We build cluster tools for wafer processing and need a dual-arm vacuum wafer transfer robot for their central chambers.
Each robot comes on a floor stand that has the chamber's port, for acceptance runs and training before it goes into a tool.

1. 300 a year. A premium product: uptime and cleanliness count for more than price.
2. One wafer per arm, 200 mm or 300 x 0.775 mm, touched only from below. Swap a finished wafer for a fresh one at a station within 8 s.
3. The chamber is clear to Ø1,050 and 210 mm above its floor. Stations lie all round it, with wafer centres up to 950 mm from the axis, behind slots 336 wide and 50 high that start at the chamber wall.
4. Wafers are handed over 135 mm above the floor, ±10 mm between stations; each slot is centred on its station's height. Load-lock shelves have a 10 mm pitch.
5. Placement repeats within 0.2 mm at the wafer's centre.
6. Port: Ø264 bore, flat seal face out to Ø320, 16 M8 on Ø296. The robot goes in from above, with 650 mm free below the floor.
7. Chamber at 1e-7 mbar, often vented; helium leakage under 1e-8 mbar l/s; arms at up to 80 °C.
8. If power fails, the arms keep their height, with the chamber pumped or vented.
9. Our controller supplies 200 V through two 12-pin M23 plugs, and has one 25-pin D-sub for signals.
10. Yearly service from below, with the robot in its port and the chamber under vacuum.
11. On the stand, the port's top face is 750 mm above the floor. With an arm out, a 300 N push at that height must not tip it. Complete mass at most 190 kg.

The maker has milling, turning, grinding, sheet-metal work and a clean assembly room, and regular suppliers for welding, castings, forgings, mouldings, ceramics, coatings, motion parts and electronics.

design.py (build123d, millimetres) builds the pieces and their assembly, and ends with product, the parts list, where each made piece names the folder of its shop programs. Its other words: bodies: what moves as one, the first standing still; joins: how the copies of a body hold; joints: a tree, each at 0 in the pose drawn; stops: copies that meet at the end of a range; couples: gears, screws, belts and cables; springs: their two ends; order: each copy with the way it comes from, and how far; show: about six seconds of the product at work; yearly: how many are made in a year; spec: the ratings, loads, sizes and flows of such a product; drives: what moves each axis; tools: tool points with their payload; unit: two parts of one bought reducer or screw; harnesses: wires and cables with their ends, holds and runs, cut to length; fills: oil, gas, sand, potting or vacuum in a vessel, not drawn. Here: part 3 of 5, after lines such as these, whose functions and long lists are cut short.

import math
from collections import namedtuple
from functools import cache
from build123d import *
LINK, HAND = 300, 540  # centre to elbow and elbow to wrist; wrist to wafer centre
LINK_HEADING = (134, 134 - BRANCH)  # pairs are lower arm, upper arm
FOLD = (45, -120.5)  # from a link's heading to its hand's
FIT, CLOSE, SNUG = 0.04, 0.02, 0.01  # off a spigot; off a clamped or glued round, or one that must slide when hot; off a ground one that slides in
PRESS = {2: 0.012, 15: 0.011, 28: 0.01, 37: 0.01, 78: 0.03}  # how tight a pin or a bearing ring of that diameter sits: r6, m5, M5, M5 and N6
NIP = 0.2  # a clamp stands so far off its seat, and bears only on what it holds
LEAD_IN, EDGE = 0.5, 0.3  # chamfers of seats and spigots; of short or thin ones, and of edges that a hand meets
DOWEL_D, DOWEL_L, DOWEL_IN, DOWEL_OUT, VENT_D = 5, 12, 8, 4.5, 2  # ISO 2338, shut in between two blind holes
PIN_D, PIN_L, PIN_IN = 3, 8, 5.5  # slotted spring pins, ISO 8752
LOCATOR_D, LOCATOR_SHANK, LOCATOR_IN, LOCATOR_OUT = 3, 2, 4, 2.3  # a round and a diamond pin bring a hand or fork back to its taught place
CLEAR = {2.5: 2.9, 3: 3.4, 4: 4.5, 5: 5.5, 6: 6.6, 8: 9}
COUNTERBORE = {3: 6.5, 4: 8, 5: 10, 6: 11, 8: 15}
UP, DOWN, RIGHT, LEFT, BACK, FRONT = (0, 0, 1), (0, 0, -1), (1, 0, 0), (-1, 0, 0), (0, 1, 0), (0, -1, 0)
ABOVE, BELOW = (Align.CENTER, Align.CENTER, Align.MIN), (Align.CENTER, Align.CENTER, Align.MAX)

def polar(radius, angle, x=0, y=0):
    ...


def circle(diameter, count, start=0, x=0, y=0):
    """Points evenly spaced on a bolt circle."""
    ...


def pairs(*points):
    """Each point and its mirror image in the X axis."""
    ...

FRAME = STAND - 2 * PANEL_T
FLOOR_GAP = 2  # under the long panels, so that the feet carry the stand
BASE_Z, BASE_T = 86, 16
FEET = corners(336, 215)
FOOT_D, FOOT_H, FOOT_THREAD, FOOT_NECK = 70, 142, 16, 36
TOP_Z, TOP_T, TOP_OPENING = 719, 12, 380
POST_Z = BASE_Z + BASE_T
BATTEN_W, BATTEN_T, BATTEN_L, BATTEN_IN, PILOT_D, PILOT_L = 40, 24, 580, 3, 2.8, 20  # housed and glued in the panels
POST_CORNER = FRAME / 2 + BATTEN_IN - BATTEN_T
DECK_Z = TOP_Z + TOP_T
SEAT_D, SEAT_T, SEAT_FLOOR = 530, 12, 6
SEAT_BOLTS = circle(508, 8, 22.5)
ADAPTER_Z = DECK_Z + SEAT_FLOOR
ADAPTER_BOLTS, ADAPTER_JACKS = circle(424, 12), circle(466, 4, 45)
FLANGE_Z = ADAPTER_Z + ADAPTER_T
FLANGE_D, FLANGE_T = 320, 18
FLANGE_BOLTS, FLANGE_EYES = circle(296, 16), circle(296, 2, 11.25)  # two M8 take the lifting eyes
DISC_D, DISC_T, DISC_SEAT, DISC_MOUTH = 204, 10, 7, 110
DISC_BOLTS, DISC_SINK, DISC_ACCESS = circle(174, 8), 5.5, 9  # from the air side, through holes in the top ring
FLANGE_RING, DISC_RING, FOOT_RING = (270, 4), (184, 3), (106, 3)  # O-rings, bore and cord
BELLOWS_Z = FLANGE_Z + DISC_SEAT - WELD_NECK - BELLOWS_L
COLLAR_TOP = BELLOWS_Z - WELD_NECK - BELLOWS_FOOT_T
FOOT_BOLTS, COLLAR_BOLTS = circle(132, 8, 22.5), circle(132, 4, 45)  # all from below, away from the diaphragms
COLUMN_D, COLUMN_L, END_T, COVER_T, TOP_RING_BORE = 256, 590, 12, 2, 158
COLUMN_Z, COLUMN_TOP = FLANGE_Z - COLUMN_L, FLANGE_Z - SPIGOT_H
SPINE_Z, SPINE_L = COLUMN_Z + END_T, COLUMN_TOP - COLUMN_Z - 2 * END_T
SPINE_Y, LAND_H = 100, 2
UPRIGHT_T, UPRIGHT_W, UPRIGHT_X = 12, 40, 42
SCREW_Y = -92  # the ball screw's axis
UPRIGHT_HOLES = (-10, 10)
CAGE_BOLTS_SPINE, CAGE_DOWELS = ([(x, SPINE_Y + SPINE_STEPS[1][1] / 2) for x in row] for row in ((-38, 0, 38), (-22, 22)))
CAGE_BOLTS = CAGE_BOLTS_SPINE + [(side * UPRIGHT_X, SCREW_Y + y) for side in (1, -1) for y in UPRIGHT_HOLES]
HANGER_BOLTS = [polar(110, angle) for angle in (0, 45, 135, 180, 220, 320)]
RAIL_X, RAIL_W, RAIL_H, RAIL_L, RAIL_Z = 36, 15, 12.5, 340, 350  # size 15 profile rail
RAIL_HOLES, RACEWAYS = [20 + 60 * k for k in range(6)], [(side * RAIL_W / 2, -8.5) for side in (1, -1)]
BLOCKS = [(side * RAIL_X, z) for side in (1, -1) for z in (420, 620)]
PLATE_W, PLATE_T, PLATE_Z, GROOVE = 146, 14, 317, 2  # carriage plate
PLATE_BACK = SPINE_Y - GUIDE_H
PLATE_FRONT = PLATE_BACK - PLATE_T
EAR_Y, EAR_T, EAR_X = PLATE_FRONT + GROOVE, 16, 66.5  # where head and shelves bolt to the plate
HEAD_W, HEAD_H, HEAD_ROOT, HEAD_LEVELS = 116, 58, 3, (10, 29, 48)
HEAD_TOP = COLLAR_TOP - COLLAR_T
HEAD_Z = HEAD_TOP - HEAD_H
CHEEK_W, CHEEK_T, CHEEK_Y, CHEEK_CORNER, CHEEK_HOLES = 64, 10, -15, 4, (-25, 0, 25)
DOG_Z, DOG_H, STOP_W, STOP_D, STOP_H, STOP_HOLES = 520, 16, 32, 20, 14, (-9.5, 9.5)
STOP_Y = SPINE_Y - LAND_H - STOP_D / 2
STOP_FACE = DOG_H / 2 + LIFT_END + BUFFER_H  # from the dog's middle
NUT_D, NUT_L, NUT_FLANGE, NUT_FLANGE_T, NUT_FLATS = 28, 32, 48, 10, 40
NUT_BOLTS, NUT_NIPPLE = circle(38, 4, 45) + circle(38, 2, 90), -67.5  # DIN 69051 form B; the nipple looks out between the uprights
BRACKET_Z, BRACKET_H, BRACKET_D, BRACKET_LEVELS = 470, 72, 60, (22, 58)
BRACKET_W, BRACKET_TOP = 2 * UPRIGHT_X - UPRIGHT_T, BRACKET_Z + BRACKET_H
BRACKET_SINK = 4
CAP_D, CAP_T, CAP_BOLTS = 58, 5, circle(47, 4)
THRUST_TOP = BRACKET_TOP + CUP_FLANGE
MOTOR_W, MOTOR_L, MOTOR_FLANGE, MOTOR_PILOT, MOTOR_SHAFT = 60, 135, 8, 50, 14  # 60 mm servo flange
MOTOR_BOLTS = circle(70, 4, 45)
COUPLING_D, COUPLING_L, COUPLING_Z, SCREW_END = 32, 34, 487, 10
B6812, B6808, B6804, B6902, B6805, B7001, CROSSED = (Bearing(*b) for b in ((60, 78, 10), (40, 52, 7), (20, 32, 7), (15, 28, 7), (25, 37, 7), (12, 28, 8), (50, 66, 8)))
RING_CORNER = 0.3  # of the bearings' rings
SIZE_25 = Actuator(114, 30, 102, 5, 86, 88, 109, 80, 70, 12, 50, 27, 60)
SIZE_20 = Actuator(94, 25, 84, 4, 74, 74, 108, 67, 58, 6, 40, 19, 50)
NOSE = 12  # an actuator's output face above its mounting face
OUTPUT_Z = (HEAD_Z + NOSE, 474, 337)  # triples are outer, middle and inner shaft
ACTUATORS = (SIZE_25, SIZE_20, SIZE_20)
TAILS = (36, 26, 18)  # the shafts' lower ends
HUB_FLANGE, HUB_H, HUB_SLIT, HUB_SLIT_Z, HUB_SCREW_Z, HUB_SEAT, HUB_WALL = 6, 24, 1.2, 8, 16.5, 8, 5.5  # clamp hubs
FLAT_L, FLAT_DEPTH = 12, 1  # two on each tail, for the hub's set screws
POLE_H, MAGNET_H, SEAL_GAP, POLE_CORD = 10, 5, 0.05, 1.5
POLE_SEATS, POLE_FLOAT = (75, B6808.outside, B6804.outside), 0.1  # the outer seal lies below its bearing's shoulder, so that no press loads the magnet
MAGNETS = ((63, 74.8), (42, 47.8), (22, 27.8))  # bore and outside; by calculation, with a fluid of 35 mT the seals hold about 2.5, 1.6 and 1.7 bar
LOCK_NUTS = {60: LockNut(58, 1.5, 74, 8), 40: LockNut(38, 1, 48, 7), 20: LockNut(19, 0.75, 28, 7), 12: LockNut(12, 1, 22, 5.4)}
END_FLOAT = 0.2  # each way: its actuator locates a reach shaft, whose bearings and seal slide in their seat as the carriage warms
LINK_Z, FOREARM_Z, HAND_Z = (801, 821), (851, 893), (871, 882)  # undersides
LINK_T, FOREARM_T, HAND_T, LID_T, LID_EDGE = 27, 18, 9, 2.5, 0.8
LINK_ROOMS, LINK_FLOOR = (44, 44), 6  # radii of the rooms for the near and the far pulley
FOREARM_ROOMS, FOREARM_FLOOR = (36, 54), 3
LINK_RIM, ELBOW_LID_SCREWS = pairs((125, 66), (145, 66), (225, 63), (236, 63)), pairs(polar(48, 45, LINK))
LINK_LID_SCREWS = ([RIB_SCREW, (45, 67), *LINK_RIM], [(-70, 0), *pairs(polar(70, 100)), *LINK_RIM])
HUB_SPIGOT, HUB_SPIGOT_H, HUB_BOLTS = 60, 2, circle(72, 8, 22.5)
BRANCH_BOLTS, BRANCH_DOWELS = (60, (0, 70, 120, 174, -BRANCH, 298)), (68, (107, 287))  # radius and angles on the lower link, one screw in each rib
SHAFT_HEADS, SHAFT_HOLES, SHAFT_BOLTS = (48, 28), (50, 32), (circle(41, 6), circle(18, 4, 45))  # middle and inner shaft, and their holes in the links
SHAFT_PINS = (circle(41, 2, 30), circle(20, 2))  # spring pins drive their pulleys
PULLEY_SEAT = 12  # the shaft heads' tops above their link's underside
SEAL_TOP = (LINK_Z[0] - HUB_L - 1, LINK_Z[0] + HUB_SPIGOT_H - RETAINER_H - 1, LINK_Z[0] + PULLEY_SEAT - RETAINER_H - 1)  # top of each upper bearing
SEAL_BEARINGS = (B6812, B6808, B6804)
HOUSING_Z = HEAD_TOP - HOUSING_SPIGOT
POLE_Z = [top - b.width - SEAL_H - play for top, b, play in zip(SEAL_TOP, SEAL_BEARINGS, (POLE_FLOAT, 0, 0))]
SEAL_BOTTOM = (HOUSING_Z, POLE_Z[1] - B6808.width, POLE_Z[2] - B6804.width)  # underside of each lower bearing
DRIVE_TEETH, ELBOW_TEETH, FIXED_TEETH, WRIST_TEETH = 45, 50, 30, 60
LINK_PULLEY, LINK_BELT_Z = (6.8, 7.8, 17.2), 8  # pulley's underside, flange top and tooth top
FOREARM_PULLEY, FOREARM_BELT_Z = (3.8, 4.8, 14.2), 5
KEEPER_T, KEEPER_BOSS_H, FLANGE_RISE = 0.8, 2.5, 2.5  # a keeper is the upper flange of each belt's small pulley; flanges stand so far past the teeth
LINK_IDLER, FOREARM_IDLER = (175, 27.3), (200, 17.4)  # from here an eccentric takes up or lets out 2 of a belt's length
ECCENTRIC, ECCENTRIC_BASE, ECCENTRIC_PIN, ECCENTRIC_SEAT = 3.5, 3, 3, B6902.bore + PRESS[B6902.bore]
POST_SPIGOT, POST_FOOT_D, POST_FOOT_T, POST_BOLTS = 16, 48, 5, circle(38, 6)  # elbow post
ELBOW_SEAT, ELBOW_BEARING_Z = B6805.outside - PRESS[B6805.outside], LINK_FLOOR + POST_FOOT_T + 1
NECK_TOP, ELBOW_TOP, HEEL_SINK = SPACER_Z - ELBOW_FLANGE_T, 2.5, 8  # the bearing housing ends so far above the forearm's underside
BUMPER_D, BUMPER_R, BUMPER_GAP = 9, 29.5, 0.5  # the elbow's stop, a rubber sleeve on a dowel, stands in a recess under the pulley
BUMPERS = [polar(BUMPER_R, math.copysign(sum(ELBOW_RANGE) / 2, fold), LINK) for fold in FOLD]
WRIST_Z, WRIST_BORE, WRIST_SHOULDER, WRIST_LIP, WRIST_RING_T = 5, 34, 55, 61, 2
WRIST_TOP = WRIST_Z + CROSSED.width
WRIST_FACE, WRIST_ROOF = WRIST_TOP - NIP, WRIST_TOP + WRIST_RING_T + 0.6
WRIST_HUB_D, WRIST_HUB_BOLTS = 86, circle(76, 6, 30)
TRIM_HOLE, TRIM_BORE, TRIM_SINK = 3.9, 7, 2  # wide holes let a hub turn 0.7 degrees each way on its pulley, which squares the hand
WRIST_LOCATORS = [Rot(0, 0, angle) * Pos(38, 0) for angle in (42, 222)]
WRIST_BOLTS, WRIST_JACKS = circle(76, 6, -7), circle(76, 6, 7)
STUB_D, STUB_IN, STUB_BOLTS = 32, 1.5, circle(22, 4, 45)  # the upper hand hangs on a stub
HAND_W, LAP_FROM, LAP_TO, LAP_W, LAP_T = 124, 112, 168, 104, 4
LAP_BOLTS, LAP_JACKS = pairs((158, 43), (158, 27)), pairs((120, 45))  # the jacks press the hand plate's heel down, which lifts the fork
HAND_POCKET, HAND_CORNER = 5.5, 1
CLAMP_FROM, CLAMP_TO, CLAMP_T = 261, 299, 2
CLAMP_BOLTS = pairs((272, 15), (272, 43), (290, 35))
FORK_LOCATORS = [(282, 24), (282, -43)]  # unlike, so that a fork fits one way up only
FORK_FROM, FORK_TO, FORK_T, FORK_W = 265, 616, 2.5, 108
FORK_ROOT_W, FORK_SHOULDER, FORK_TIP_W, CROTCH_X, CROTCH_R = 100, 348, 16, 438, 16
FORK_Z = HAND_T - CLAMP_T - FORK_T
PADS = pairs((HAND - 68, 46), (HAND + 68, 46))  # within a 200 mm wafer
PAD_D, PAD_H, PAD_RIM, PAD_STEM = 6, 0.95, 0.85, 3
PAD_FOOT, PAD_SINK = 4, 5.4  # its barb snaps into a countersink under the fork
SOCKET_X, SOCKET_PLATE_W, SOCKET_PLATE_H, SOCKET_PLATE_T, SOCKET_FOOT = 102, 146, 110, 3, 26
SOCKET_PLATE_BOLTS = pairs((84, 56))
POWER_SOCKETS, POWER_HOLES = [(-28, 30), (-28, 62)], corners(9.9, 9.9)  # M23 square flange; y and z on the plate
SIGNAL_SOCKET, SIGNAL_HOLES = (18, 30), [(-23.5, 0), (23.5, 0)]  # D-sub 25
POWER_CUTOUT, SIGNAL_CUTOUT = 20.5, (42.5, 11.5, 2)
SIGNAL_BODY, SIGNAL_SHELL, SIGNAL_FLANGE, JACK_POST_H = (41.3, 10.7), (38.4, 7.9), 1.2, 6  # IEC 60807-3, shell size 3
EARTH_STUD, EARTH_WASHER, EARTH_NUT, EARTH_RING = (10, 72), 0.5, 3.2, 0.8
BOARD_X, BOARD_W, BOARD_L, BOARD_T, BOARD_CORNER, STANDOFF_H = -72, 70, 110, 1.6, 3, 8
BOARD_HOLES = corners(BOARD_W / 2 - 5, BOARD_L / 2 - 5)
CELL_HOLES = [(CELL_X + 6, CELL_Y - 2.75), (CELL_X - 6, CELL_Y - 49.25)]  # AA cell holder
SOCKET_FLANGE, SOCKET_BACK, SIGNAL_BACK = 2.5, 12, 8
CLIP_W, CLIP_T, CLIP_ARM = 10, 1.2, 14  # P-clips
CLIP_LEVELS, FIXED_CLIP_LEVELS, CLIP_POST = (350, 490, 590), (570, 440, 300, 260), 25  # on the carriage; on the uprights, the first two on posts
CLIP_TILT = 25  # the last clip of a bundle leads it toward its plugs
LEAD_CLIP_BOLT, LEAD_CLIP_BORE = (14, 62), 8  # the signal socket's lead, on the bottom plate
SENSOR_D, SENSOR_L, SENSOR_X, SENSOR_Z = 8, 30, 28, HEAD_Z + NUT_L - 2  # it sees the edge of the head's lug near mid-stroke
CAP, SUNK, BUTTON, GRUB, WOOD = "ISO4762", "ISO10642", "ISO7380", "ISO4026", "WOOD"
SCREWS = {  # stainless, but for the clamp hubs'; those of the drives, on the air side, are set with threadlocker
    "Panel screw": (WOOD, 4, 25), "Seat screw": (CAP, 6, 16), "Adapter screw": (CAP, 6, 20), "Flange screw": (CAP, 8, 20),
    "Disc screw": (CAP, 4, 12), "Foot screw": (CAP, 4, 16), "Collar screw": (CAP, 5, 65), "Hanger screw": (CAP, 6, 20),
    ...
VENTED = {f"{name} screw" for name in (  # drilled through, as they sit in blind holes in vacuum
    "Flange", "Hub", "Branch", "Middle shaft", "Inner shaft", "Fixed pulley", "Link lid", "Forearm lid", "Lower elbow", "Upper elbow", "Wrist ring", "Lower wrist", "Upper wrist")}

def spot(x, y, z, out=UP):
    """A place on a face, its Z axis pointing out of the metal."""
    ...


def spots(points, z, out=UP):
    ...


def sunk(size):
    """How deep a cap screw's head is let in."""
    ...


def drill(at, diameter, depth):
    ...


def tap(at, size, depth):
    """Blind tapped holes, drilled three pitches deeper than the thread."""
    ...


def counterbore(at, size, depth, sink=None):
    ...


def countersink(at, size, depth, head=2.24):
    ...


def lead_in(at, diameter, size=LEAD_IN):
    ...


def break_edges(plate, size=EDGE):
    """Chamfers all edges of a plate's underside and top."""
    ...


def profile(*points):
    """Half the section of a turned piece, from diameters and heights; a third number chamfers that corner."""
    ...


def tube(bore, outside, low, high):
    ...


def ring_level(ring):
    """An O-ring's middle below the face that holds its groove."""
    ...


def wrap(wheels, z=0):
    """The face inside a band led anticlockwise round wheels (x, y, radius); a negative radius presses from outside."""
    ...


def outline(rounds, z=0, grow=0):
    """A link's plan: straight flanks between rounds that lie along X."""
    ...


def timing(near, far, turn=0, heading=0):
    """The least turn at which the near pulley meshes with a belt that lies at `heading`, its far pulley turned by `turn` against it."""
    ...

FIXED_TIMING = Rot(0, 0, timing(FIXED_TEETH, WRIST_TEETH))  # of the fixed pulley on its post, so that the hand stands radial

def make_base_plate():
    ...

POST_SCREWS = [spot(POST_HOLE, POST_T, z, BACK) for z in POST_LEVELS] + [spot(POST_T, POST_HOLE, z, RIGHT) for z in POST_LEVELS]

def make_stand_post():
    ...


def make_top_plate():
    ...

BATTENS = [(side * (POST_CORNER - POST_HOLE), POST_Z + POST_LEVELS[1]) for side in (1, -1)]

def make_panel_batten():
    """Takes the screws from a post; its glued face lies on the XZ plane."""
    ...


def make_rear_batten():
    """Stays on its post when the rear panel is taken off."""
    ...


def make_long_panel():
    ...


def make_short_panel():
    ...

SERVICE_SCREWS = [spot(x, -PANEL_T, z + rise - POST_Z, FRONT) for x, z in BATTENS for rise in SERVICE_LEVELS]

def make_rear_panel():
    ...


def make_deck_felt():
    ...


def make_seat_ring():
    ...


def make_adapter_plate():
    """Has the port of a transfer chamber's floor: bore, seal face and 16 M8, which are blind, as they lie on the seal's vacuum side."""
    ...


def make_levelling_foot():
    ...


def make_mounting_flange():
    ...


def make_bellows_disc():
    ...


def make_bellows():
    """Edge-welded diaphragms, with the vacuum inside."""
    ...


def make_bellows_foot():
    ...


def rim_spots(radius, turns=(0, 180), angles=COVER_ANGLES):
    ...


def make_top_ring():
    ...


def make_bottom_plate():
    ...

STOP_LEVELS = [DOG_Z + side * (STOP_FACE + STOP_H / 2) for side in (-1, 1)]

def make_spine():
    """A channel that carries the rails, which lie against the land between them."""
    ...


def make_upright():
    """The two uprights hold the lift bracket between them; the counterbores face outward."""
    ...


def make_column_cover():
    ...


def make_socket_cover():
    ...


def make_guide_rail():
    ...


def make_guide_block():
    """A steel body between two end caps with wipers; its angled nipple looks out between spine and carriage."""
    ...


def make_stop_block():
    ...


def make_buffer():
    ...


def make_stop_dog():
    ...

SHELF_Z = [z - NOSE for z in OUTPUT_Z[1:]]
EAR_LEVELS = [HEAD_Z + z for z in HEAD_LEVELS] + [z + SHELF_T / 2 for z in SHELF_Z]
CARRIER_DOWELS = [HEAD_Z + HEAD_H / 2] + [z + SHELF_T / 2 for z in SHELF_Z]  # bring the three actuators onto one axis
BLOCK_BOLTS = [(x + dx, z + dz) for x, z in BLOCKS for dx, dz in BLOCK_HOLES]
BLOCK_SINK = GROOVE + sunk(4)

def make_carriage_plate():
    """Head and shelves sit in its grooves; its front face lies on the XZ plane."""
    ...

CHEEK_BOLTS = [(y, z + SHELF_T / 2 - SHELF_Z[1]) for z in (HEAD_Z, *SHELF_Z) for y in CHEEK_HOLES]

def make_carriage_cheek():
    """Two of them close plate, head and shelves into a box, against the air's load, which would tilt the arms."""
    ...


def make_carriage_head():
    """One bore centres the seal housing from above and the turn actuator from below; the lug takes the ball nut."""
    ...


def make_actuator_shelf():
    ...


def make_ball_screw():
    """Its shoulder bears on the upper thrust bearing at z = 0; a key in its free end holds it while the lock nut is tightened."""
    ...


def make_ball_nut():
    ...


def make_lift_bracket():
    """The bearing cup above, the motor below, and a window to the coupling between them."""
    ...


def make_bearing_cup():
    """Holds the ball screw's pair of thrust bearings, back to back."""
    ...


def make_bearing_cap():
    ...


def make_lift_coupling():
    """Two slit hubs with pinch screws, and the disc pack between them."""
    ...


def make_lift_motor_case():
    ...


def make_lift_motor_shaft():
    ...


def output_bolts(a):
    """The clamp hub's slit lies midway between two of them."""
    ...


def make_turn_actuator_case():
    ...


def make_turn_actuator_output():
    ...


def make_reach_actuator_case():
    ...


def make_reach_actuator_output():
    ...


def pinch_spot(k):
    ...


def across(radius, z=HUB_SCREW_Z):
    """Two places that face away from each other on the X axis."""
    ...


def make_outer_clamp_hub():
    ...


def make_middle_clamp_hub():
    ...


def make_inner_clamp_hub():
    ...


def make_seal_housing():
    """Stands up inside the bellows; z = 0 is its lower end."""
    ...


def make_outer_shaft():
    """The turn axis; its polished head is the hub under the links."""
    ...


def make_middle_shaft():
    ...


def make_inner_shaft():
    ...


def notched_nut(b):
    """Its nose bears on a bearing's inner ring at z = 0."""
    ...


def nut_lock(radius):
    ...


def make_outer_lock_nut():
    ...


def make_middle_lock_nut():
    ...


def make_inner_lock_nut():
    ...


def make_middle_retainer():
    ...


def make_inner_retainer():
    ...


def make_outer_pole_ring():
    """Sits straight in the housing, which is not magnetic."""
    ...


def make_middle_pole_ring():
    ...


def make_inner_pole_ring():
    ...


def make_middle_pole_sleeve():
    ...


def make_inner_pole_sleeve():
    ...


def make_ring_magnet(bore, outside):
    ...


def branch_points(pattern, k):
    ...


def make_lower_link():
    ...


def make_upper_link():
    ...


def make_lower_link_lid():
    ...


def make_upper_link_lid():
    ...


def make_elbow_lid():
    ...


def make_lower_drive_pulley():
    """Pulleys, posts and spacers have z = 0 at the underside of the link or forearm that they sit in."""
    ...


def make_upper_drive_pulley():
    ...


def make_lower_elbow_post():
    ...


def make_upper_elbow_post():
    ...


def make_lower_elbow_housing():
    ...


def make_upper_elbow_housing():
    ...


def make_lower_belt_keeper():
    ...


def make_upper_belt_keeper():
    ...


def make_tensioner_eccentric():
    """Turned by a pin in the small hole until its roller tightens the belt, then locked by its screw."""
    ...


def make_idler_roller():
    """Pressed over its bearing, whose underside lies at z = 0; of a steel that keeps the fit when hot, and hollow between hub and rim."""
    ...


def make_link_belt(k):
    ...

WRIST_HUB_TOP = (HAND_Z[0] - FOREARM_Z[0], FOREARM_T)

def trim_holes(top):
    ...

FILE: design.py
def make_lower_wrist_hub():
    """Clamps the bearing's outer ring in the pulley, and carries the hand above the lid."""
    top = WRIST_HUB_TOP[0]
    with BuildPart() as part:
        revolve(tube(WRIST_LIP, WRIST_HUB_D - FIT, WRIST_TOP, top))
        chamfer(part.edges().filter_by(GeomType.CIRCLE), EDGE)
        trim_holes(top)
        drill(spots(WRIST_BOLTS, top), 4, top)
        drill([place * Pos(0, 0, top) for place in WRIST_LOCATORS], LOCATOR_SHANK, top)
    return part.part


def make_upper_wrist_hub():
    """Lies flush in the lid; its stub goes down through the forearm to the hand."""
    top, end, roof = WRIST_HUB_TOP[1], HAND_Z[1] + HAND_T - STUB_IN - FOREARM_Z[1], WRIST_ROOF
    with BuildPart() as part:
        revolve(profile((0, end), (STUB_D - FIT, end, EDGE), (STUB_D - FIT, WRIST_TOP), (STUB_D + 0.5, WRIST_TOP), (STUB_D + 0.5, roof), (WRIST_LIP, roof), (WRIST_LIP, WRIST_TOP),
                        (WRIST_HUB_D - FIT, WRIST_TOP, EDGE), (WRIST_HUB_D - FIT, top, EDGE), (0, top)))
        trim_holes(top)
        lead_in(spots(WRIST_HUB_BOLTS, top), TRIM_BORE, EDGE)
        tap(spots(STUB_BOLTS, end, DOWN), 4, 10)
    return part.part


# ---------------------------------------------------------------- hands
def wrist_plate():
    """Round at the wrist, with a tongue that laps over the hand plate."""
    with BuildPart() as part:
        with BuildSketch():
            Circle(HAND_W / 2)
            Rectangle(LAP_FROM, HAND_W, align=(Align.MIN, Align.CENTER))
        extrude(amount=HAND_T)
        with BuildSketch(Plane.XY.offset(HAND_T)):
            RectangleRounded(LAP_TO, LAP_W, 5, align=(Align.MIN, Align.CENTER))
        extrude(amount=-LAP_T)
        drill(spots(pairs((LAP_FROM, LAP_W / 2 + 3)), HAND_T), 6, HAND_T)  # reliefs at the tongue's root
        break_edges(part)
        countersink(spots(LAP_BOLTS, HAND_T), 3, LAP_T)
        drill(spots(LAP_JACKS, HAND_T), 4, LAP_T)
    return part.part


def make_lower_wrist_plate():
    blank = wrist_plate()
    with BuildPart() as part:
        add(blank)
        counterbore(spots(WRIST_BOLTS, HAND_T), 4, HAND_T)
        lead_in(spots(WRIST_BOLTS, HAND_T), COUNTERBORE[4], EDGE)
        drill(spots(WRIST_JACKS, HAND_T), 4, HAND_T)
        lead_in(spots(WRIST_JACKS, HAND_T), 4, EDGE)
        drill([place * Rot(180, 0, 0) for place in WRIST_LOCATORS], LOCATOR_D, LOCATOR_OUT + NIP)
    return part.part


def make_upper_wrist_plate():
    blank = wrist_plate()
    with BuildPart() as part:
        add(blank)
        drill([spot(0, 0, HAND_T)], STUB_D, STUB_IN)
        countersink(spots(STUB_BOLTS, 0, DOWN), 4, HAND_T)
    return part.part


def make_hand_plate():
    """Like the other pieces of a hand, it has its origin on the wrist's axis."""
    with BuildPart() as part:
        with BuildSketch():
            with Locations((CLAMP_TO, 0)):
                RectangleRounded(CLAMP_TO - LAP_FROM - 0.5, HAND_W, HAND_CORNER, align=(Align.MAX, Align.CENTER))
        extrude(amount=HAND_T)
        with BuildSketch(Plane.XY.offset(HAND_T)):
            RectangleRounded(LAP_TO + 0.5, LAP_W + 0.4, 5, align=(Align.MIN, Align.CENTER))
        extrude(amount=-LAP_T, mode=Mode.SUBTRACT)
        with Locations((CLAMP_FROM - 0.5, 0, HAND_T)):
            Box(HAND_W, HAND_W, CLAMP_T + NIP, align=(Align.MIN, Align.CENTER, Align.MAX), mode=Mode.SUBTRACT)
        with BuildSketch(Plane.XY.offset(FORK_Z)):
            with Locations((FORK_FROM - 0.2, 0)):
                RectangleRounded(HAND_W, FORK_ROOT_W + 0.4, 3.2, align=(Align.MIN, Align.CENTER))
        extrude(amount=FORK_T, mode=Mode.SUBTRACT)
        with BuildSketch():  # lightened from below
            with Locations(((LAP_TO + CLAMP_FROM) / 2, 0)):
                RectangleRounded(CLAMP_FROM - LAP_TO - 16, LAP_W, 8)
        extrude(amount=HAND_POCKET, mode=Mode.SUBTRACT)
        break_edges(part)
        drill(spots(LAP_BOLTS, HAND_T), 3, HAND_T)
        drill(spots(CLAMP_BOLTS, HAND_T), 2.5, HAND_T)
        drill(spots(FORK_LOCATORS, HAND_T), LOCATOR_SHANK, HAND_T)
    return part.part


def make_fork_clamp():
    with BuildPart() as part:
        with BuildSketch():
            with Locations((CLAMP_FROM, 0)):
                RectangleRounded(CLAMP_TO - CLAMP_FROM, HAND_W, 2, align=(Align.MIN, Align.CENTER))
        extrude(amount=CLAMP_T)
        countersink(spots(CLAMP_BOLTS, CLAMP_T), 2.5, CLAMP_T)
    return part.part


def fork_blank():
    """For 200 and 300 mm wafers; with its pads it stays under the 3.5 of a 300 mm carrier's slot."""
    side = [(FORK_FROM, FORK_ROOT_W / 2), (CLAMP_TO, FORK_ROOT_W / 2), (FORK_SHOULDER, FORK_W / 2), (FORK_TO, FORK_W / 2)]
    with BuildPart() as part:
        with BuildSketch() as plan:
            Polygon(*[(x, -y) for x, y in side], *reversed(side), align=None)
            add(outline(((CROTCH_X + CROTCH_R, CROTCH_R), (FORK_TO + 10, FORK_W / 2 - FORK_TIP_W + 1))), mode=Mode.SUBTRACT)
            fillet(plan.vertices().group_by(Axis.X)[-1], 6)
            fillet(plan.vertices().group_by(Axis.X)[0], 4)
        extrude(amount=FORK_T)
        drill(spots(CLAMP_BOLTS, FORK_T), 3.2, FORK_T)
        drill(spots(PADS, FORK_T), PAD_STEM, FORK_T)
    return part.part


def make_fork():
    blank = fork_blank()
    with BuildPart() as part:
        add(blank)
        with Locations(*PADS):
            Cone(PAD_SINK / 2, PAD_STEM / 2, (PAD_SINK - PAD_STEM) / 2, align=ABOVE, mode=Mode.SUBTRACT)
        drill(spots(FORK_LOCATORS, FORK_T), LOCATOR_D, FORK_T)
    return part.part


def make_wafer_pad():
    """A crowned head on a stem, whose barb stays within the fork's thickness."""
    end, barb, neck = 0.1 - FORK_T, (PAD_SINK - PAD_FOOT) / 2 - FORK_T, (PAD_SINK - PAD_STEM) / 2 - FORK_T
    with BuildPart() as part:
        revolve(profile((0, end), (PAD_STEM - 0.2, end), (PAD_FOOT, barb), (PAD_STEM, neck), (PAD_STEM, 0), (PAD_D, 0), (PAD_D, PAD_RIM), (PAD_D / 2, PAD_H), (0, PAD_H)))
    return part.part


# ---------------------------------------------------------------- electrics
def socket_spot(place, x=0):
    """On the socket plate's outer face, X across and Y upward."""
    return Location(Plane((x, *place), x_dir=BACK, z_dir=RIGHT))


SOCKET_SCREWS = [socket_spot(place) * Pos(x, y) for place in POWER_SOCKETS for x, y in POWER_HOLES]
JACK_POSTS = [socket_spot(SIGNAL_SOCKET) * Pos(x, y) for x, y in SIGNAL_HOLES]


def make_socket_plate():
    """A bent sheet; its outer face lies on the YZ plane."""
    t = SOCKET_PLATE_T
    with BuildPart() as part:
        with BuildSketch(Plane.XZ) as section:
            Polygon((-SOCKET_FOOT, 0), (0, 0), (0, SOCKET_PLATE_H), (-t, SOCKET_PLATE_H), (-t, t), (-SOCKET_FOOT, t), align=None)
            fillet(section.vertices().sort_by_distance((-t, t, 0))[0], t)
            fillet(section.vertices().sort_by_distance((0, 0, 0))[0], 2 * t)
        extrude(amount=SOCKET_PLATE_W / 2, both=True)
        drill([socket_spot(place) for place in POWER_SOCKETS], POWER_CUTOUT, t)
        with BuildSketch(Plane.YZ):
            with Locations(SIGNAL_SOCKET):
                RectangleRounded(*SIGNAL_CUTOUT)
        extrude(amount=-t, mode=Mode.SUBTRACT)
        drill(SOCKET_SCREWS + JACK_POSTS, 2.5, t)
        drill([socket_spot(EARTH_STUD)], CLEAR[4], t)
        drill(spots([(x - SOCKET_X, y) for x, y in SOCKET_PLATE_BOLTS], t), CLEAR[4], t)
    return part.part


def make_power_socket():
    with BuildPart() as part:
        with BuildSketch():
            RectangleRounded(26, 26, 3)
        extrude(amount=SOCKET_FLANGE)
        revolve(profile((0, -SOCKET_BACK), (20, -SOCKET_BACK), (20, 8), (23, 8), (23, 20), (19, 20), (19, 8), (0, 8)))
        drill(spots(POWER_HOLES, SOCKET_FLANGE), CLEAR[2.5], SOCKET_FLANGE)
    return part.part


def d_shape(wide, high, corner=2.5, slant=10):
    x, y = wide / 2 - corner, high / 2 - corner
    narrow = x - 2 * y * math.tan(math.radians(slant))
    return wrap([(narrow, -y, corner), (x, y, corner), (-x, y, corner), (-narrow, -y, corner)])


def make_signal_socket():
    with BuildPart() as part:
        with BuildSketch():
            RectangleRounded(53, 12.6, 1)
        extrude(amount=SIGNAL_FLANGE)
        extrude(d_shape(*SIGNAL_SHELL), SIGNAL_FLANGE + JACK_POST_H, UP)
        extrude(d_shape(*SIGNAL_BODY), SIGNAL_BACK, DOWN)
        drill(spots(SIGNAL_HOLES, SIGNAL_FLANGE), 3.1, SIGNAL_FLANGE)
    return part.part


def make_jack_post():
    """Holds the signal socket, and takes the plug's 4-40 locking screw."""
    with BuildPart() as part:
        with BuildSketch():
            RegularPolygon(2.4, 6, major_radius=False)
        extrude(amount=JACK_POST_H)
        Cylinder(1.25, 5, align=BELOW)
        drill([spot(0, 0, JACK_POST_H)], 2.85, JACK_POST_H - 1)
    return part.part


def make_encoder_board():
    """Joins the encoder leads to the signal socket, and carries their backup cell."""
    with BuildPart() as part:
        with BuildSketch():
            RectangleRounded(BOARD_W, BOARD_L, BOARD_CORNER)
        extrude(amount=BOARD_T)
        drill(spots(BOARD_HOLES, BOARD_T), 3.2, BOARD_T)
        drill(spots(CELL_HOLES, BOARD_T), 2.65, BOARD_T)
    return part.part


def make_board_standoff():
    with BuildPart() as part:
        with BuildSketch():
            RegularPolygon(2.75, 6, major_radius=False)
        extrude(amount=STANDOFF_H)
        Cylinder(1.5, 6, align=BELOW)
        drill([spot(0, 0, STANDOFF_H)], 3, 6)
    return part.part


def make_clip_post():
    with BuildPart() as part:
        with BuildSketch():
            RegularPolygon(3.5, 6, major_radius=False)
        extrude(amount=-CLIP_POST)
        Cylinder(2, CLIP_POST + 8, align=BELOW)
        drill([Location()], 4, 9)
    return part.part


def clip_middle(bore):
    return Pos(CLIP_ARM, 0, bore / 2 + CLIP_T)


def make_cable_clip(bore):
    with BuildPart() as part:
        with Locations((CLIP_ARM, 0)):
            Box(CLIP_ARM + 5, CLIP_W, CLIP_T, align=(Align.MAX, Align.CENTER, Align.MIN))
        with Locations(clip_middle(bore) * Rot(90, 0, 0)):
            Cylinder(bore / 2 + CLIP_T, CLIP_W)
            Cylinder(bore / 2, CLIP_W, mode=Mode.SUBTRACT)
        drill([spot(0, 0, CLIP_T)], CLEAR[4], CLIP_T)
    return part.part


def make_home_sensor():
    with BuildPart() as part:
        Cylinder(SENSOR_D / 2, SENSOR_L, align=ABOVE)
    return part.part


# ---------------------------------------------------------------- standard parts
@cache
def make_screw(standard, d, length, vented=False):
    key = {2.5: 2, 3: 2.5, 4: 3, 5: 4, 6: 5, 8: 6}[d] if standard == CAP else d / 2 if standard == GRUB else {2.5: 1.5, 3: 2, 4: 2.5, 5: 3}[d]
    cap = {2.5: 4.5, 3: 5.5, 4: 7, 5: 8.5, 6: 10, 8: 13}[d]
    head = {CAP: [(d, 0), (cap, 0), (cap, 0.9 * d), (0.9 * cap, d)], SUNK: [(d, -0.62 * d), (2.24 * d, 0)], WOOD: [(d, -d / 2), (2 * d, 0)], GRUB: [(d, 0)],
            BUTTON: [(d, 0), (1.9 * d, 0), (1.9 * d, 0.08 * d), (1.5 * d, 0.36 * d), (0.8 * d, 0.55 * d)]}[standard]
    tip = [(0.3, -length), (d, 1.2 * d - length)] if standard == WOOD else [(0.77 * d, -length), (d, 0.12 * d - length)]
    top = head[-1][1]
    with BuildPart() as part:
        revolve(profile((0, -length), *tip, *head, (0, top)))
        with BuildSketch(Plane.XY.offset(top)):
            RegularPolygon(key / 2, 6, major_radius=False)
        extrude(amount=-d * (0.55 if standard == CAP else 0.44), mode=Mode.SUBTRACT)
        if vented:
            drill([spot(0, 0, top)], d / 4, top + length)
    return part.part


def make_hex_nut(d, flats, high):
    with BuildPart() as part:
        with BuildSketch():
            RegularPolygon(flats / 2, 6, major_radius=False)
            Circle(d / 2, mode=Mode.SUBTRACT)
        extrude(amount=high)
    return part.part


def make_toothed_washer():
    with BuildPart() as part:
        revolve(tube(4.3, 8, 0, EARTH_WASHER))
    return part.part


def make_thrust_lock_nut():
    return notched_nut(B7001)


@cache
def make_inner_ring(b):
    race = b.bore + 0.32 * (b.outside - b.bore)
    with BuildPart() as part:
        revolve(profile((b.bore, 0, RING_CORNER), (race, 0), (race, b.width), (b.bore, b.width, RING_CORNER)))
    return part.part


@cache
def make_outer_ring(b):
    """With the balls and shields, which stand back from the faces."""
    inside, race = b.bore + 0.32 * (b.outside - b.bore) + 0.1, b.outside - 0.32 * (b.outside - b.bore)
    with BuildPart() as part:
        revolve(profile((inside, 0.3), (race, 0.3), (race, 0), (b.outside, 0, RING_CORNER), (b.outside, b.width, RING_CORNER), (race, b.width), (race, b.width - 0.3), (inside, b.width - 0.3)))
    return part.part


@cache
def make_o_ring(bore, cord):
    with BuildPart() as part:
        Torus((bore + cord) / 2, cord / 2)
    return part.part


def make_dowel():
    with BuildPart() as part:
        Cylinder(DOWEL_D / 2, DOWEL_L, align=ABOVE)
        chamfer(part.edges().filter_by(GeomType.CIRCLE), 0.5)
    return part.part


def make_bumper():
    with BuildPart() as part:
        revolve(tube(DOWEL_D, BUMPER_D, LINK_FLOOR, DOWEL_L))
    return part.part


def make_round_locator():
    """Pressed in until its head seats at z = 0."""
    head, shank = LOCATOR_D - CLOSE, LOCATOR_SHANK + PRESS[LOCATOR_SHANK]
    with BuildPart() as part:
        revolve(profile((0, -LOCATOR_IN), (shank, -LOCATOR_IN, EDGE), (shank, 0), (head, 0), (head, LOCATOR_OUT, EDGE), (0, LOCATOR_OUT)))
    return part.part


def make_diamond_locator():
    """Its head bears only across X, the line to the round pin."""
    blank = make_round_locator()
    with BuildPart() as part:
        add(blank)
        with BuildSketch():
            Circle(LOCATOR_D)
            Polygon((LOCATOR_D / 3, 0), (0, 2 * LOCATOR_D / 3), (-LOCATOR_D / 3, 0), (0, -2 * LOCATOR_D / 3), mode=Mode.SUBTRACT)
        extrude(amount=LOCATOR_OUT, mode=Mode.SUBTRACT)
    return part.part


def make_spring_pin():
    """As fitted; its slot vents the hole."""
    with BuildPart() as part:
        revolve(tube(0.6 * PIN_D, PIN_D, 0, PIN_L), revolution_arc=345)
    return part.part


# ---------------------------------------------------------------- places
def level(z, turn=0):
    return Location((0, 0, z), (0, 0, turn))


def put(piece, places):
    return [place * piece for place in places]


def screws(name, places, *frames):
    """Copies of a screw at the places, repeated in each frame."""
    return put(make_screw(*SCREWS[name], name in VENTED), [frame * place for frame in frames or [Location()] for place in places])


def clip_places(side):
    """Three on the carriage plate's edge, three down the outside of an upright, and one inside it under the lift motor."""
    outer, inner, (high, middle, low, motor) = UPRIGHT_X + UPRIGHT_T / 2, UPRIGHT_X - UPRIGHT_T / 2, FIXED_CLIP_LEVELS
    rows = [(PLATE_W / 2, PLATE_FRONT + PLATE_T / 2, z, FRONT, 1) for z in CLIP_LEVELS] + [(outer + CLIP_POST, SCREW_Y, z, BACK, 1) for z in (high, middle)]
    rows += [(outer, SCREW_Y, low, (0, *polar(1, CLIP_TILT)), 1), (inner, SCREW_Y, motor, (0, *polar(1, CLIP_TILT)), -1)]
    return [Location(Plane((side * x, y, z), arm, (side * out, 0, 0))) for x, y, z, arm, out in rows]


ARMS = (0, 1)
LINKS = [level(LINK_Z[k], LINK_HEADING[k]) for k in ARMS]
ELBOWS = [link * Pos(LINK, 0) for link in LINKS]
ELBOW_HUBS = [ELBOWS[k] * Rot(0, 0, 2 * FOLD[k]) for k in ARMS]
ELBOW_TOPS = [ELBOWS[k] * level(FOREARM_Z[k] - LINK_Z[k]) for k in ARMS]
FOREARMS = [ELBOW_TOPS[k] * Rot(0, 0, 2 * FOLD[k]) for k in ARMS]
WRIST_BOSSES = [forearm * Pos(LINK, 0) for forearm in FOREARMS]
WRISTS = [WRIST_BOSSES[k] * Rot(0, 0, -FOLD[k]) for k in ARMS]
HANDS = [WRISTS[k] * level(HAND_Z[k] - FOREARM_Z[k]) for k in ARMS]
IDLERS = [link * Pos(*LINK_IDLER, LINK_FLOOR) for link in LINKS] + [forearm * Pos(*FOREARM_IDLER, FOREARM_FLOOR) for forearm in FOREARMS]
ROLLERS = [idler * level(ECCENTRIC_BASE) for idler in IDLERS]
LOCATORS = [[HANDS[0] * on_wrist, *[hand * Pos(*on_fork) * level(FORK_Z, 90) for hand in HANDS]] for on_wrist, on_fork in zip(WRIST_LOCATORS, FORK_LOCATORS)]
ELBOW_BEARINGS = [place for k in ARMS for place in (ELBOWS[k] * level(ELBOW_BEARING_Z), ELBOW_TOPS[k] * level(ELBOW_TOP - B6805.width))]
FIXED_PULLEYS = [top * FIXED_TIMING for top in ELBOW_TOPS]
SHAFT_TURNS = [math.remainder(LINK_HEADING[0], 360 / len(HUB_BOLTS)), *[timing(DRIVE_TEETH, ELBOW_TEETH, 2 * FOLD[k], LINK_HEADING[k]) for k in ARMS]]
SHAFTS = [level(z, turn) for z, turn in zip(SEAL_TOP, SHAFT_TURNS)]
DRIVE_PULLEYS = [level(z, turn) for z, turn in zip(LINK_Z, SHAFT_TURNS[1:])]
LINK_KEEPERS = [pulley * level(LINK_PULLEY[2]) for pulley in DRIVE_PULLEYS]
FOREARM_KEEPERS = [pulley * level(FOREARM_PULLEY[2]) for pulley in FIXED_PULLEYS]
SHAFT_BEARINGS = [[level(SEAL_TOP[k] - SEAL_BEARINGS[k].width), level(SEAL_BOTTOM[k])] for k in range(3)]

POLES = [[level(z + POLE_H + MAGNET_H), spot(0, 0, z + POLE_H, DOWN)] for z in POLE_Z]
POLE_RINGS = [(round(seat - 2 * POLE_CORD), POLE_CORD) for seat in POLE_SEATS]
CASES = [level(z) for z in OUTPUT_Z]
OUTPUTS = [level(z, turn) for z, turn in zip(OUTPUT_Z, SHAFT_TURNS)]
STAND_POSTS = [Rot(0, 0, 90 * k) * Pos(-POST_CORNER, -POST_CORNER, POST_Z) for k in range(4)]
WALLS = [Rot(0, 0, turn) * Pos(0, -FRAME / 2) for turn in (0, 180, -90, 90)]
CHEEKS = [Location(Plane((x, CHEEK_Y, SHELF_Z[1]), BACK, RIGHT)) for x in (HEAD_W / 2, -HEAD_W / 2 - CHEEK_T)]
LIFT = Pos(0, SCREW_Y)
THRUST_BEARINGS = [LIFT * level(THRUST_TOP - k * B7001.width) for k in (2, 1)]
RAILS = [Pos(side * RAIL_X, SPINE_Y, RAIL_Z) for side in (1, -1)]
SOCKETS = Pos(SOCKET_X, 0, SPINE_Z)
BOARD = Pos(BOARD_X, 0, SPINE_Z + STANDOFF_H)
CLIPS = {"Power": clip_places(1), "Signal": clip_places(-1)}
LEAD_CLIP = Pos(*LEAD_CLIP_BOLT) * level(SPINE_Z, -90)

if __name__ == "__main__":
    assembly = Compound(children=[
        level(BASE_Z) * make_base_plate(),  # Base plate-1
        *put(make_stand_post(), STAND_POSTS),  # Stand post
        level(TOP_Z) * make_top_plate(),  # Top plate-1
        *put(make_levelling_foot(), spots(FEET, 0)),  # Levelling foot
        *put(make_hex_nut(FOOT_THREAD, 24, 14.8), spots(FEET, BASE_Z, DOWN)),  # Foot nut
        *put(make_long_panel(), [wall * level(FLOOR_GAP) for wall in WALLS[:2]]),  # Long panel
        WALLS[2] * level(POST_Z) * make_short_panel(),  # Short panel-1
        WALLS[3] * level(POST_Z) * make_rear_panel(),  # Rear panel-1
        *put(make_panel_batten(), [wall * Pos(x, -BATTEN_IN, z) for wall in WALLS[:3] for x, z in BATTENS]),  # Panel batten
        *put(make_rear_batten(), [WALLS[3] * Pos(x, -BATTEN_IN, z) for x, z in BATTENS]),  # Rear batten
        *screws("Panel screw", POST_SCREWS, *STAND_POSTS),  # Panel screw
        *screws("Panel screw", SERVICE_SCREWS, WALLS[3] * level(POST_Z)),  # Panel screw
        level(DECK_Z) * make_deck_felt(),  # Deck felt-1
        level(DECK_Z) * make_seat_ring(),  # Seat ring-1
        *screws("Seat screw", spots(SEAT_BOLTS, DECK_Z + SEAT_T - sunk(6))),  # Seat screw
        level(ADAPTER_Z) * make_adapter_plate(),  # Adapter plate-1
        *screws("Adapter screw", spots(ADAPTER_BOLTS, FLANGE_Z - sunk(6))),  # Adapter screw

        level(FLANGE_Z) * make_mounting_flange(),  # Mounting flange-1
        level(FLANGE_Z + ring_level(FLANGE_RING)) * make_o_ring(*FLANGE_RING),  # Flange seal-1
        *screws("Flange screw", spots(FLANGE_BOLTS, FLANGE_Z + FLANGE_T - sunk(8))),  # Flange screw
        level(FLANGE_Z + DISC_SEAT) * make_bellows_disc(),  # Bellows disc-1
        level(FLANGE_Z + DISC_SEAT - ring_level(DISC_RING)) * make_o_ring(*DISC_RING),  # Disc seal-1
        *screws("Disc screw", spots(DISC_BOLTS, COLUMN_TOP + DISC_SINK, DOWN)),  # Disc screw
        level(BELLOWS_Z) * make_bellows(),  # Bellows-1
        level(COLLAR_TOP) * make_bellows_foot(),  # Bellows foot-1
        level(COLLAR_TOP + ring_level(FOOT_RING)) * make_o_ring(*FOOT_RING),  # Foot seal-1
        *screws("Foot screw", spots(FOOT_BOLTS, HEAD_TOP + sunk(4), DOWN)),  # Foot screw

        level(COLUMN_TOP - END_T) * make_top_ring(),  # Top ring-1
        *screws("Hanger screw", spots(HANGER_BOLTS, COLUMN_TOP - END_T, DOWN)),  # Hanger screw
        level(SPINE_Z) * make_spine(),  # Spine-1
        *put(make_dowel(), spots(CAGE_DOWELS, SPINE_Z + DOWEL_IN, DOWN) + spots(CAGE_DOWELS, SPINE_Z + SPINE_L - DOWEL_IN)),  # Cage dowel
        *put(make_upright(), [LIFT * Rot(0, 0, turn) * Pos(UPRIGHT_X, 0, SPINE_Z) for turn in (0, 180)]),  # Upright
        level(COLUMN_Z) * make_bottom_plate(),  # Bottom plate-1
        *screws("Cage screw", spots(CAGE_BOLTS, COLUMN_Z + sunk(6), DOWN) + spots(CAGE_BOLTS, COLUMN_TOP - sunk(6))),  # Cage screw
        level(COLUMN_Z) * make_socket_cover(),  # Socket cover-1
        level(COLUMN_Z, 180) * make_column_cover(),  # Column cover-1
        *screws("Cover screw", rim_spots(COLUMN_D / 2 + COVER_T), level(COLUMN_Z)),  # Cover screw
        *put(make_spring_pin(), [level(COLUMN_Z) * place for place in rim_spots(COLUMN_D / 2 + COVER_T - PIN_L, angles=[0])]),  # Cover pin

        *put(make_guide_rail(), RAILS),  # Guide rail
        *screws("Rail screw", [spot(0, sunk(4) - RAIL_H, z, FRONT) for z in RAIL_HOLES], *RAILS),  # Rail screw
        *put(make_guide_block(), [Pos(x, SPINE_Y, z) * Rot(0, 180 * (x < 0), 0) for x, z in BLOCKS]),  # Guide block
        *put(make_stop_block(), [Pos(0, STOP_Y, z) for z in STOP_LEVELS]),  # Stop block
        *put(make_buffer(), [spot(0, STOP_Y, DOG_Z - STOP_FACE), spot(0, STOP_Y, DOG_Z + STOP_FACE, DOWN)]),  # Buffer
        *screws("Stop screw", [spot(x, STOP_Y - STOP_D / 2 + sunk(5), z, FRONT) for z in STOP_LEVELS for x in STOP_HOLES]),  # Stop screw
        Pos(0, PLATE_FRONT, PLATE_Z) * make_carriage_plate(),  # Carriage plate-1
        *screws("Block screw", [spot(x, PLATE_FRONT + BLOCK_SINK, z, FRONT) for x, z in BLOCK_BOLTS]),  # Block screw
        Pos(0, PLATE_BACK + STOP_D / 2, DOG_Z) * make_stop_dog(),  # Stop dog-1
        *screws("Dog screw", [spot(x, PLATE_FRONT + sunk(5), DOG_Z, FRONT) for x in STOP_HOLES]),  # Dog screw
        level(HEAD_Z) * make_carriage_head(),  # Carriage head-1
        *put(make_actuator_shelf(), map(level, SHELF_Z)),  # Actuator shelf
        *put(make_dowel(), [spot(0, EAR_Y - DOWEL_IN, z, BACK) for z in CARRIER_DOWELS]),  # Carrier dowel
        *screws("Ear screw", [spot(side * EAR_X, EAR_Y - EAR_T, z, FRONT) for z in EAR_LEVELS for side in (1, -1)]),  # Ear screw
        *put(make_carriage_cheek(), CHEEKS),  # Carriage cheek
        *screws("Cheek screw", spots(CHEEK_BOLTS, CHEEK_T), CHEEKS[0]),  # Cheek screw
        *screws("Cheek screw", spots(CHEEK_BOLTS, 0, DOWN), CHEEKS[1]),  # Cheek screw
        LIFT * level(THRUST_TOP) * make_ball_screw(),  # Ball screw-1
        LIFT * level(HEAD_Z) * make_ball_nut(),  # Ball nut-1
        *screws("Nut screw", spots(NUT_BOLTS, HEAD_Z - NUT_FLANGE_T, DOWN), LIFT),  # Nut screw
        LIFT * level(BRACKET_Z) * make_lift_bracket(),  # Lift bracket-1
        *screws("Bracket screw", [spot(UPRIGHT_X + UPRIGHT_T / 2 - BRACKET_SINK, y, BRACKET_Z + z, RIGHT) for y in UPRIGHT_HOLES for z in BRACKET_LEVELS], LIFT, LIFT * Rot(0, 0, 180)),  # Bracket screw
        LIFT * level(BRACKET_TOP) * make_bearing_cup(),  # Bearing cup-1
        *put(make_inner_ring(B7001), THRUST_BEARINGS),  # Thrust bearing inner
        *put(make_outer_ring(B7001), THRUST_BEARINGS),  # Thrust bearing outer
        LIFT * level(THRUST_TOP) * make_bearing_cap(),  # Bearing cap-1
        *screws("Cap screw", spots(CAP_BOLTS, THRUST_TOP + CAP_T), LIFT),  # Cap screw
        THRUST_BEARINGS[0] * make_thrust_lock_nut(),  # Thrust lock nut-1
        LIFT * level(COUPLING_Z) * make_lift_coupling(),  # Lift coupling-1
        LIFT * level(BRACKET_Z) * make_lift_motor_case(),  # Lift motor case-1
        LIFT * level(BRACKET_Z) * make_lift_motor_shaft(),  # Lift motor shaft-1
        *screws("Motor screw", spots(MOTOR_BOLTS, BRACKET_Z - MOTOR_FLANGE, DOWN), LIFT),  # Motor screw

        CASES[0] * make_turn_actuator_case(),  # Turn actuator case-1
        OUTPUTS[0] * make_turn_actuator_output(),  # Turn actuator output-1
        *screws("Turn actuator screw", spots(circle(SIZE_25.bolts, 8), -NOSE - SIZE_25.flange_t, DOWN), CASES[0]),  # Turn actuator screw
        *put(make_reach_actuator_case(), CASES[1:]),  # Reach actuator case
        *put(make_reach_actuator_output(), OUTPUTS[1:]),  # Reach actuator output
        *screws("Reach actuator screw", spots(circle(SIZE_20.bolts, 8), -NOSE - SIZE_20.flange_t, DOWN), *CASES[1:]),  # Reach actuator screw
        OUTPUTS[0] * make_outer_clamp_hub(),  # Outer clamp hub-1
        OUTPUTS[1] * make_middle_clamp_hub(),  # Middle clamp hub-1
        OUTPUTS[2] * make_inner_clamp_hub(),  # Inner clamp hub-1
        *screws("Output screw", [output * place for a, output in zip(ACTUATORS, OUTPUTS) for place in spots(output_bolts(a), HUB_FLANGE)]),  # Output screw
        *screws("Pinch screw", [OUTPUTS[k] * pinch_spot(k) for k in range(3)]),  # Pinch screw
        *screws("Set screw", [output * place for tail, output in zip(TAILS, OUTPUTS) for place in across(tail / 2 - FLAT_DEPTH + SCREWS["Set screw"][2])]),  # Set screw

        level(HOUSING_Z) * make_seal_housing(),  # Seal housing-1
        *screws("Collar screw", spots(COLLAR_BOLTS, HEAD_Z, DOWN)),  # Collar screw
        SHAFTS[0] * make_outer_shaft(),  # Outer shaft-1
        *put(make_inner_ring(B6812), SHAFT_BEARINGS[0]),  # Outer shaft bearing inner
        *put(make_outer_ring(B6812), SHAFT_BEARINGS[0]),  # Outer shaft bearing outer
        *put(make_outer_pole_ring(), POLES[0]),  # Outer pole ring
        *put(make_o_ring(*POLE_RINGS[0]), [pole * level(POLE_H / 2) for pole in POLES[0]]),  # Outer pole seal
        level(POLE_Z[0] + POLE_H) * make_ring_magnet(*MAGNETS[0]),  # Outer magnet-1
        level(SEAL_BOTTOM[0]) * make_outer_lock_nut(),  # Outer lock nut-1
        SHAFTS[1] * make_middle_shaft(),  # Middle shaft-1
        *put(make_inner_ring(B6808), SHAFT_BEARINGS[1]),  # Middle shaft bearing inner
        *put(make_outer_ring(B6808), SHAFT_BEARINGS[1]),  # Middle shaft bearing outer
        *put(make_middle_pole_ring(), POLES[1]),  # Middle pole ring
        *put(make_middle_pole_sleeve(), POLES[1]),  # Middle pole sleeve
        *put(make_o_ring(*POLE_RINGS[1]), [pole * level(POLE_H / 2) for pole in POLES[1]]),  # Middle pole seal
        level(POLE_Z[1] + POLE_H) * make_ring_magnet(*MAGNETS[1]),  # Middle magnet-1
        level(SEAL_BOTTOM[1]) * make_middle_lock_nut(),  # Middle lock nut-1
        level(SEAL_TOP[1] + END_FLOAT) * make_middle_retainer(),  # Middle retainer-1
        SHAFTS[2] * make_inner_shaft(),  # Inner shaft-1
        *put(make_inner_ring(B6804), SHAFT_BEARINGS[2]),  # Inner shaft bearing inner
        *put(make_outer_ring(B6804), SHAFT_BEARINGS[2]),  # Inner shaft bearing outer
        *put(make_inner_pole_ring(), POLES[2]),  # Inner pole ring
        *put(make_inner_pole_sleeve(), POLES[2]),  # Inner pole sleeve
        *put(make_o_ring(*POLE_RINGS[2]), [pole * level(POLE_H / 2) for pole in POLES[2]]),  # Inner pole seal
        level(POLE_Z[2] + POLE_H) * make_ring_magnet(*MAGNETS[2]),  # Inner magnet-1
        level(SEAL_BOTTOM[2]) * make_inner_lock_nut(),  # Inner lock nut-1
        level(SEAL_TOP[2] + END_FLOAT) * make_inner_retainer(),  # Inner retainer-1
        *screws("Nut lock screw", [level(z) * nut_lock(LOCK_NUTS[b.bore].d / 2 + SCREWS["Nut lock screw"][2]) for z, b in zip(SEAL_BOTTOM, SEAL_BEARINGS)]),  # Nut lock screw

        LINKS[0] * make_lower_link(),  # Lower link-1
        *screws("Hub screw", spots(HUB_BOLTS, LINK_FLOOR), LINKS[0]),  # Hub screw
        *put(make_dowel(), [LINKS[1] * place for place in spots(branch_points(BRANCH_DOWELS, 1), -DOWEL_IN)]),  # Branch dowel
        LINKS[1] * make_upper_link(),  # Upper link-1
        *screws("Branch screw", spots(branch_points(BRANCH_BOLTS, 1), LINK_FLOOR), LINKS[1]),  # Branch screw
        LINKS[0] * level(LINK_T - LID_T) * make_lower_link_lid(),  # Lower link lid-1
        LINKS[1] * level(LINK_T - LID_T) * make_upper_link_lid(),  # Upper link lid-1
        *put(make_elbow_lid(), [link * level(LINK_T - LID_T) for link in LINKS]),  # Elbow lid
        *screws("Link lid screw", [LINKS[k] * place for k in ARMS for place in spots(ELBOW_LID_SCREWS + LINK_LID_SCREWS[k], LINK_T)]),  # Link lid screw
        *put(make_spring_pin(), [DRIVE_PULLEYS[k] * place for k in ARMS for place in spots(SHAFT_PINS[k], PULLEY_SEAT - PIN_IN)]),  # Pulley pin
        DRIVE_PULLEYS[0] * make_lower_drive_pulley(),  # Lower drive pulley-1
        LINK_KEEPERS[0] * make_lower_belt_keeper(),  # Lower belt keeper-1
        *screws("Middle shaft screw", spots(SHAFT_BOLTS[0], KEEPER_T), LINK_KEEPERS[0]),  # Middle shaft screw
        DRIVE_PULLEYS[1] * make_upper_drive_pulley(),  # Upper drive pulley-1
        LINK_KEEPERS[1] * make_upper_belt_keeper(),  # Upper belt keeper-1
        *screws("Inner shaft screw", spots(SHAFT_BOLTS[1], KEEPER_T), LINK_KEEPERS[1]),  # Inner shaft screw
        LINKS[0] * level(LINK_BELT_Z) * make_link_belt(0),  # Lower link belt-1
        LINKS[1] * level(LINK_BELT_Z) * make_link_belt(1),  # Upper link belt-1
        *put(make_tensioner_eccentric(), IDLERS),  # Tensioner eccentric
        *put(make_inner_ring(B6902), ROLLERS),  # Idler bearing inner
        *put(make_outer_ring(B6902), ROLLERS),  # Idler bearing outer
        *put(make_idler_roller(), ROLLERS),  # Idler roller
        *screws("Eccentric screw", [spot(-ECCENTRIC, 0, -LINK_FLOOR, DOWN)], *IDLERS[:2]),  # Eccentric screw
        *screws("Eccentric screw", [spot(-ECCENTRIC, 0, -FOREARM_FLOOR, DOWN)], *IDLERS[2:]),  # Eccentric screw

        ELBOWS[0] * make_lower_elbow_post(),  # Lower elbow post-1
        ELBOWS[1] * make_upper_elbow_post(),  # Upper elbow post-1
        *screws("Post screw", spots(POST_BOLTS, 0, DOWN), *ELBOWS),  # Post screw
        *put(make_dowel(), [link * Pos(*place) for link, place in zip(LINKS, BUMPERS)]),  # Stop dowel
        *put(make_bumper(), [link * Pos(*place) for link, place in zip(LINKS, BUMPERS)]),  # Elbow bumper
        ELBOW_HUBS[0] * make_lower_elbow_housing(),  # Lower elbow housing-1
        ELBOW_HUBS[1] * make_upper_elbow_housing(),  # Upper elbow housing-1
        *put(make_inner_ring(B6805), ELBOW_BEARINGS),  # Elbow bearing inner
        *put(make_outer_ring(B6805), ELBOW_BEARINGS),  # Elbow bearing outer
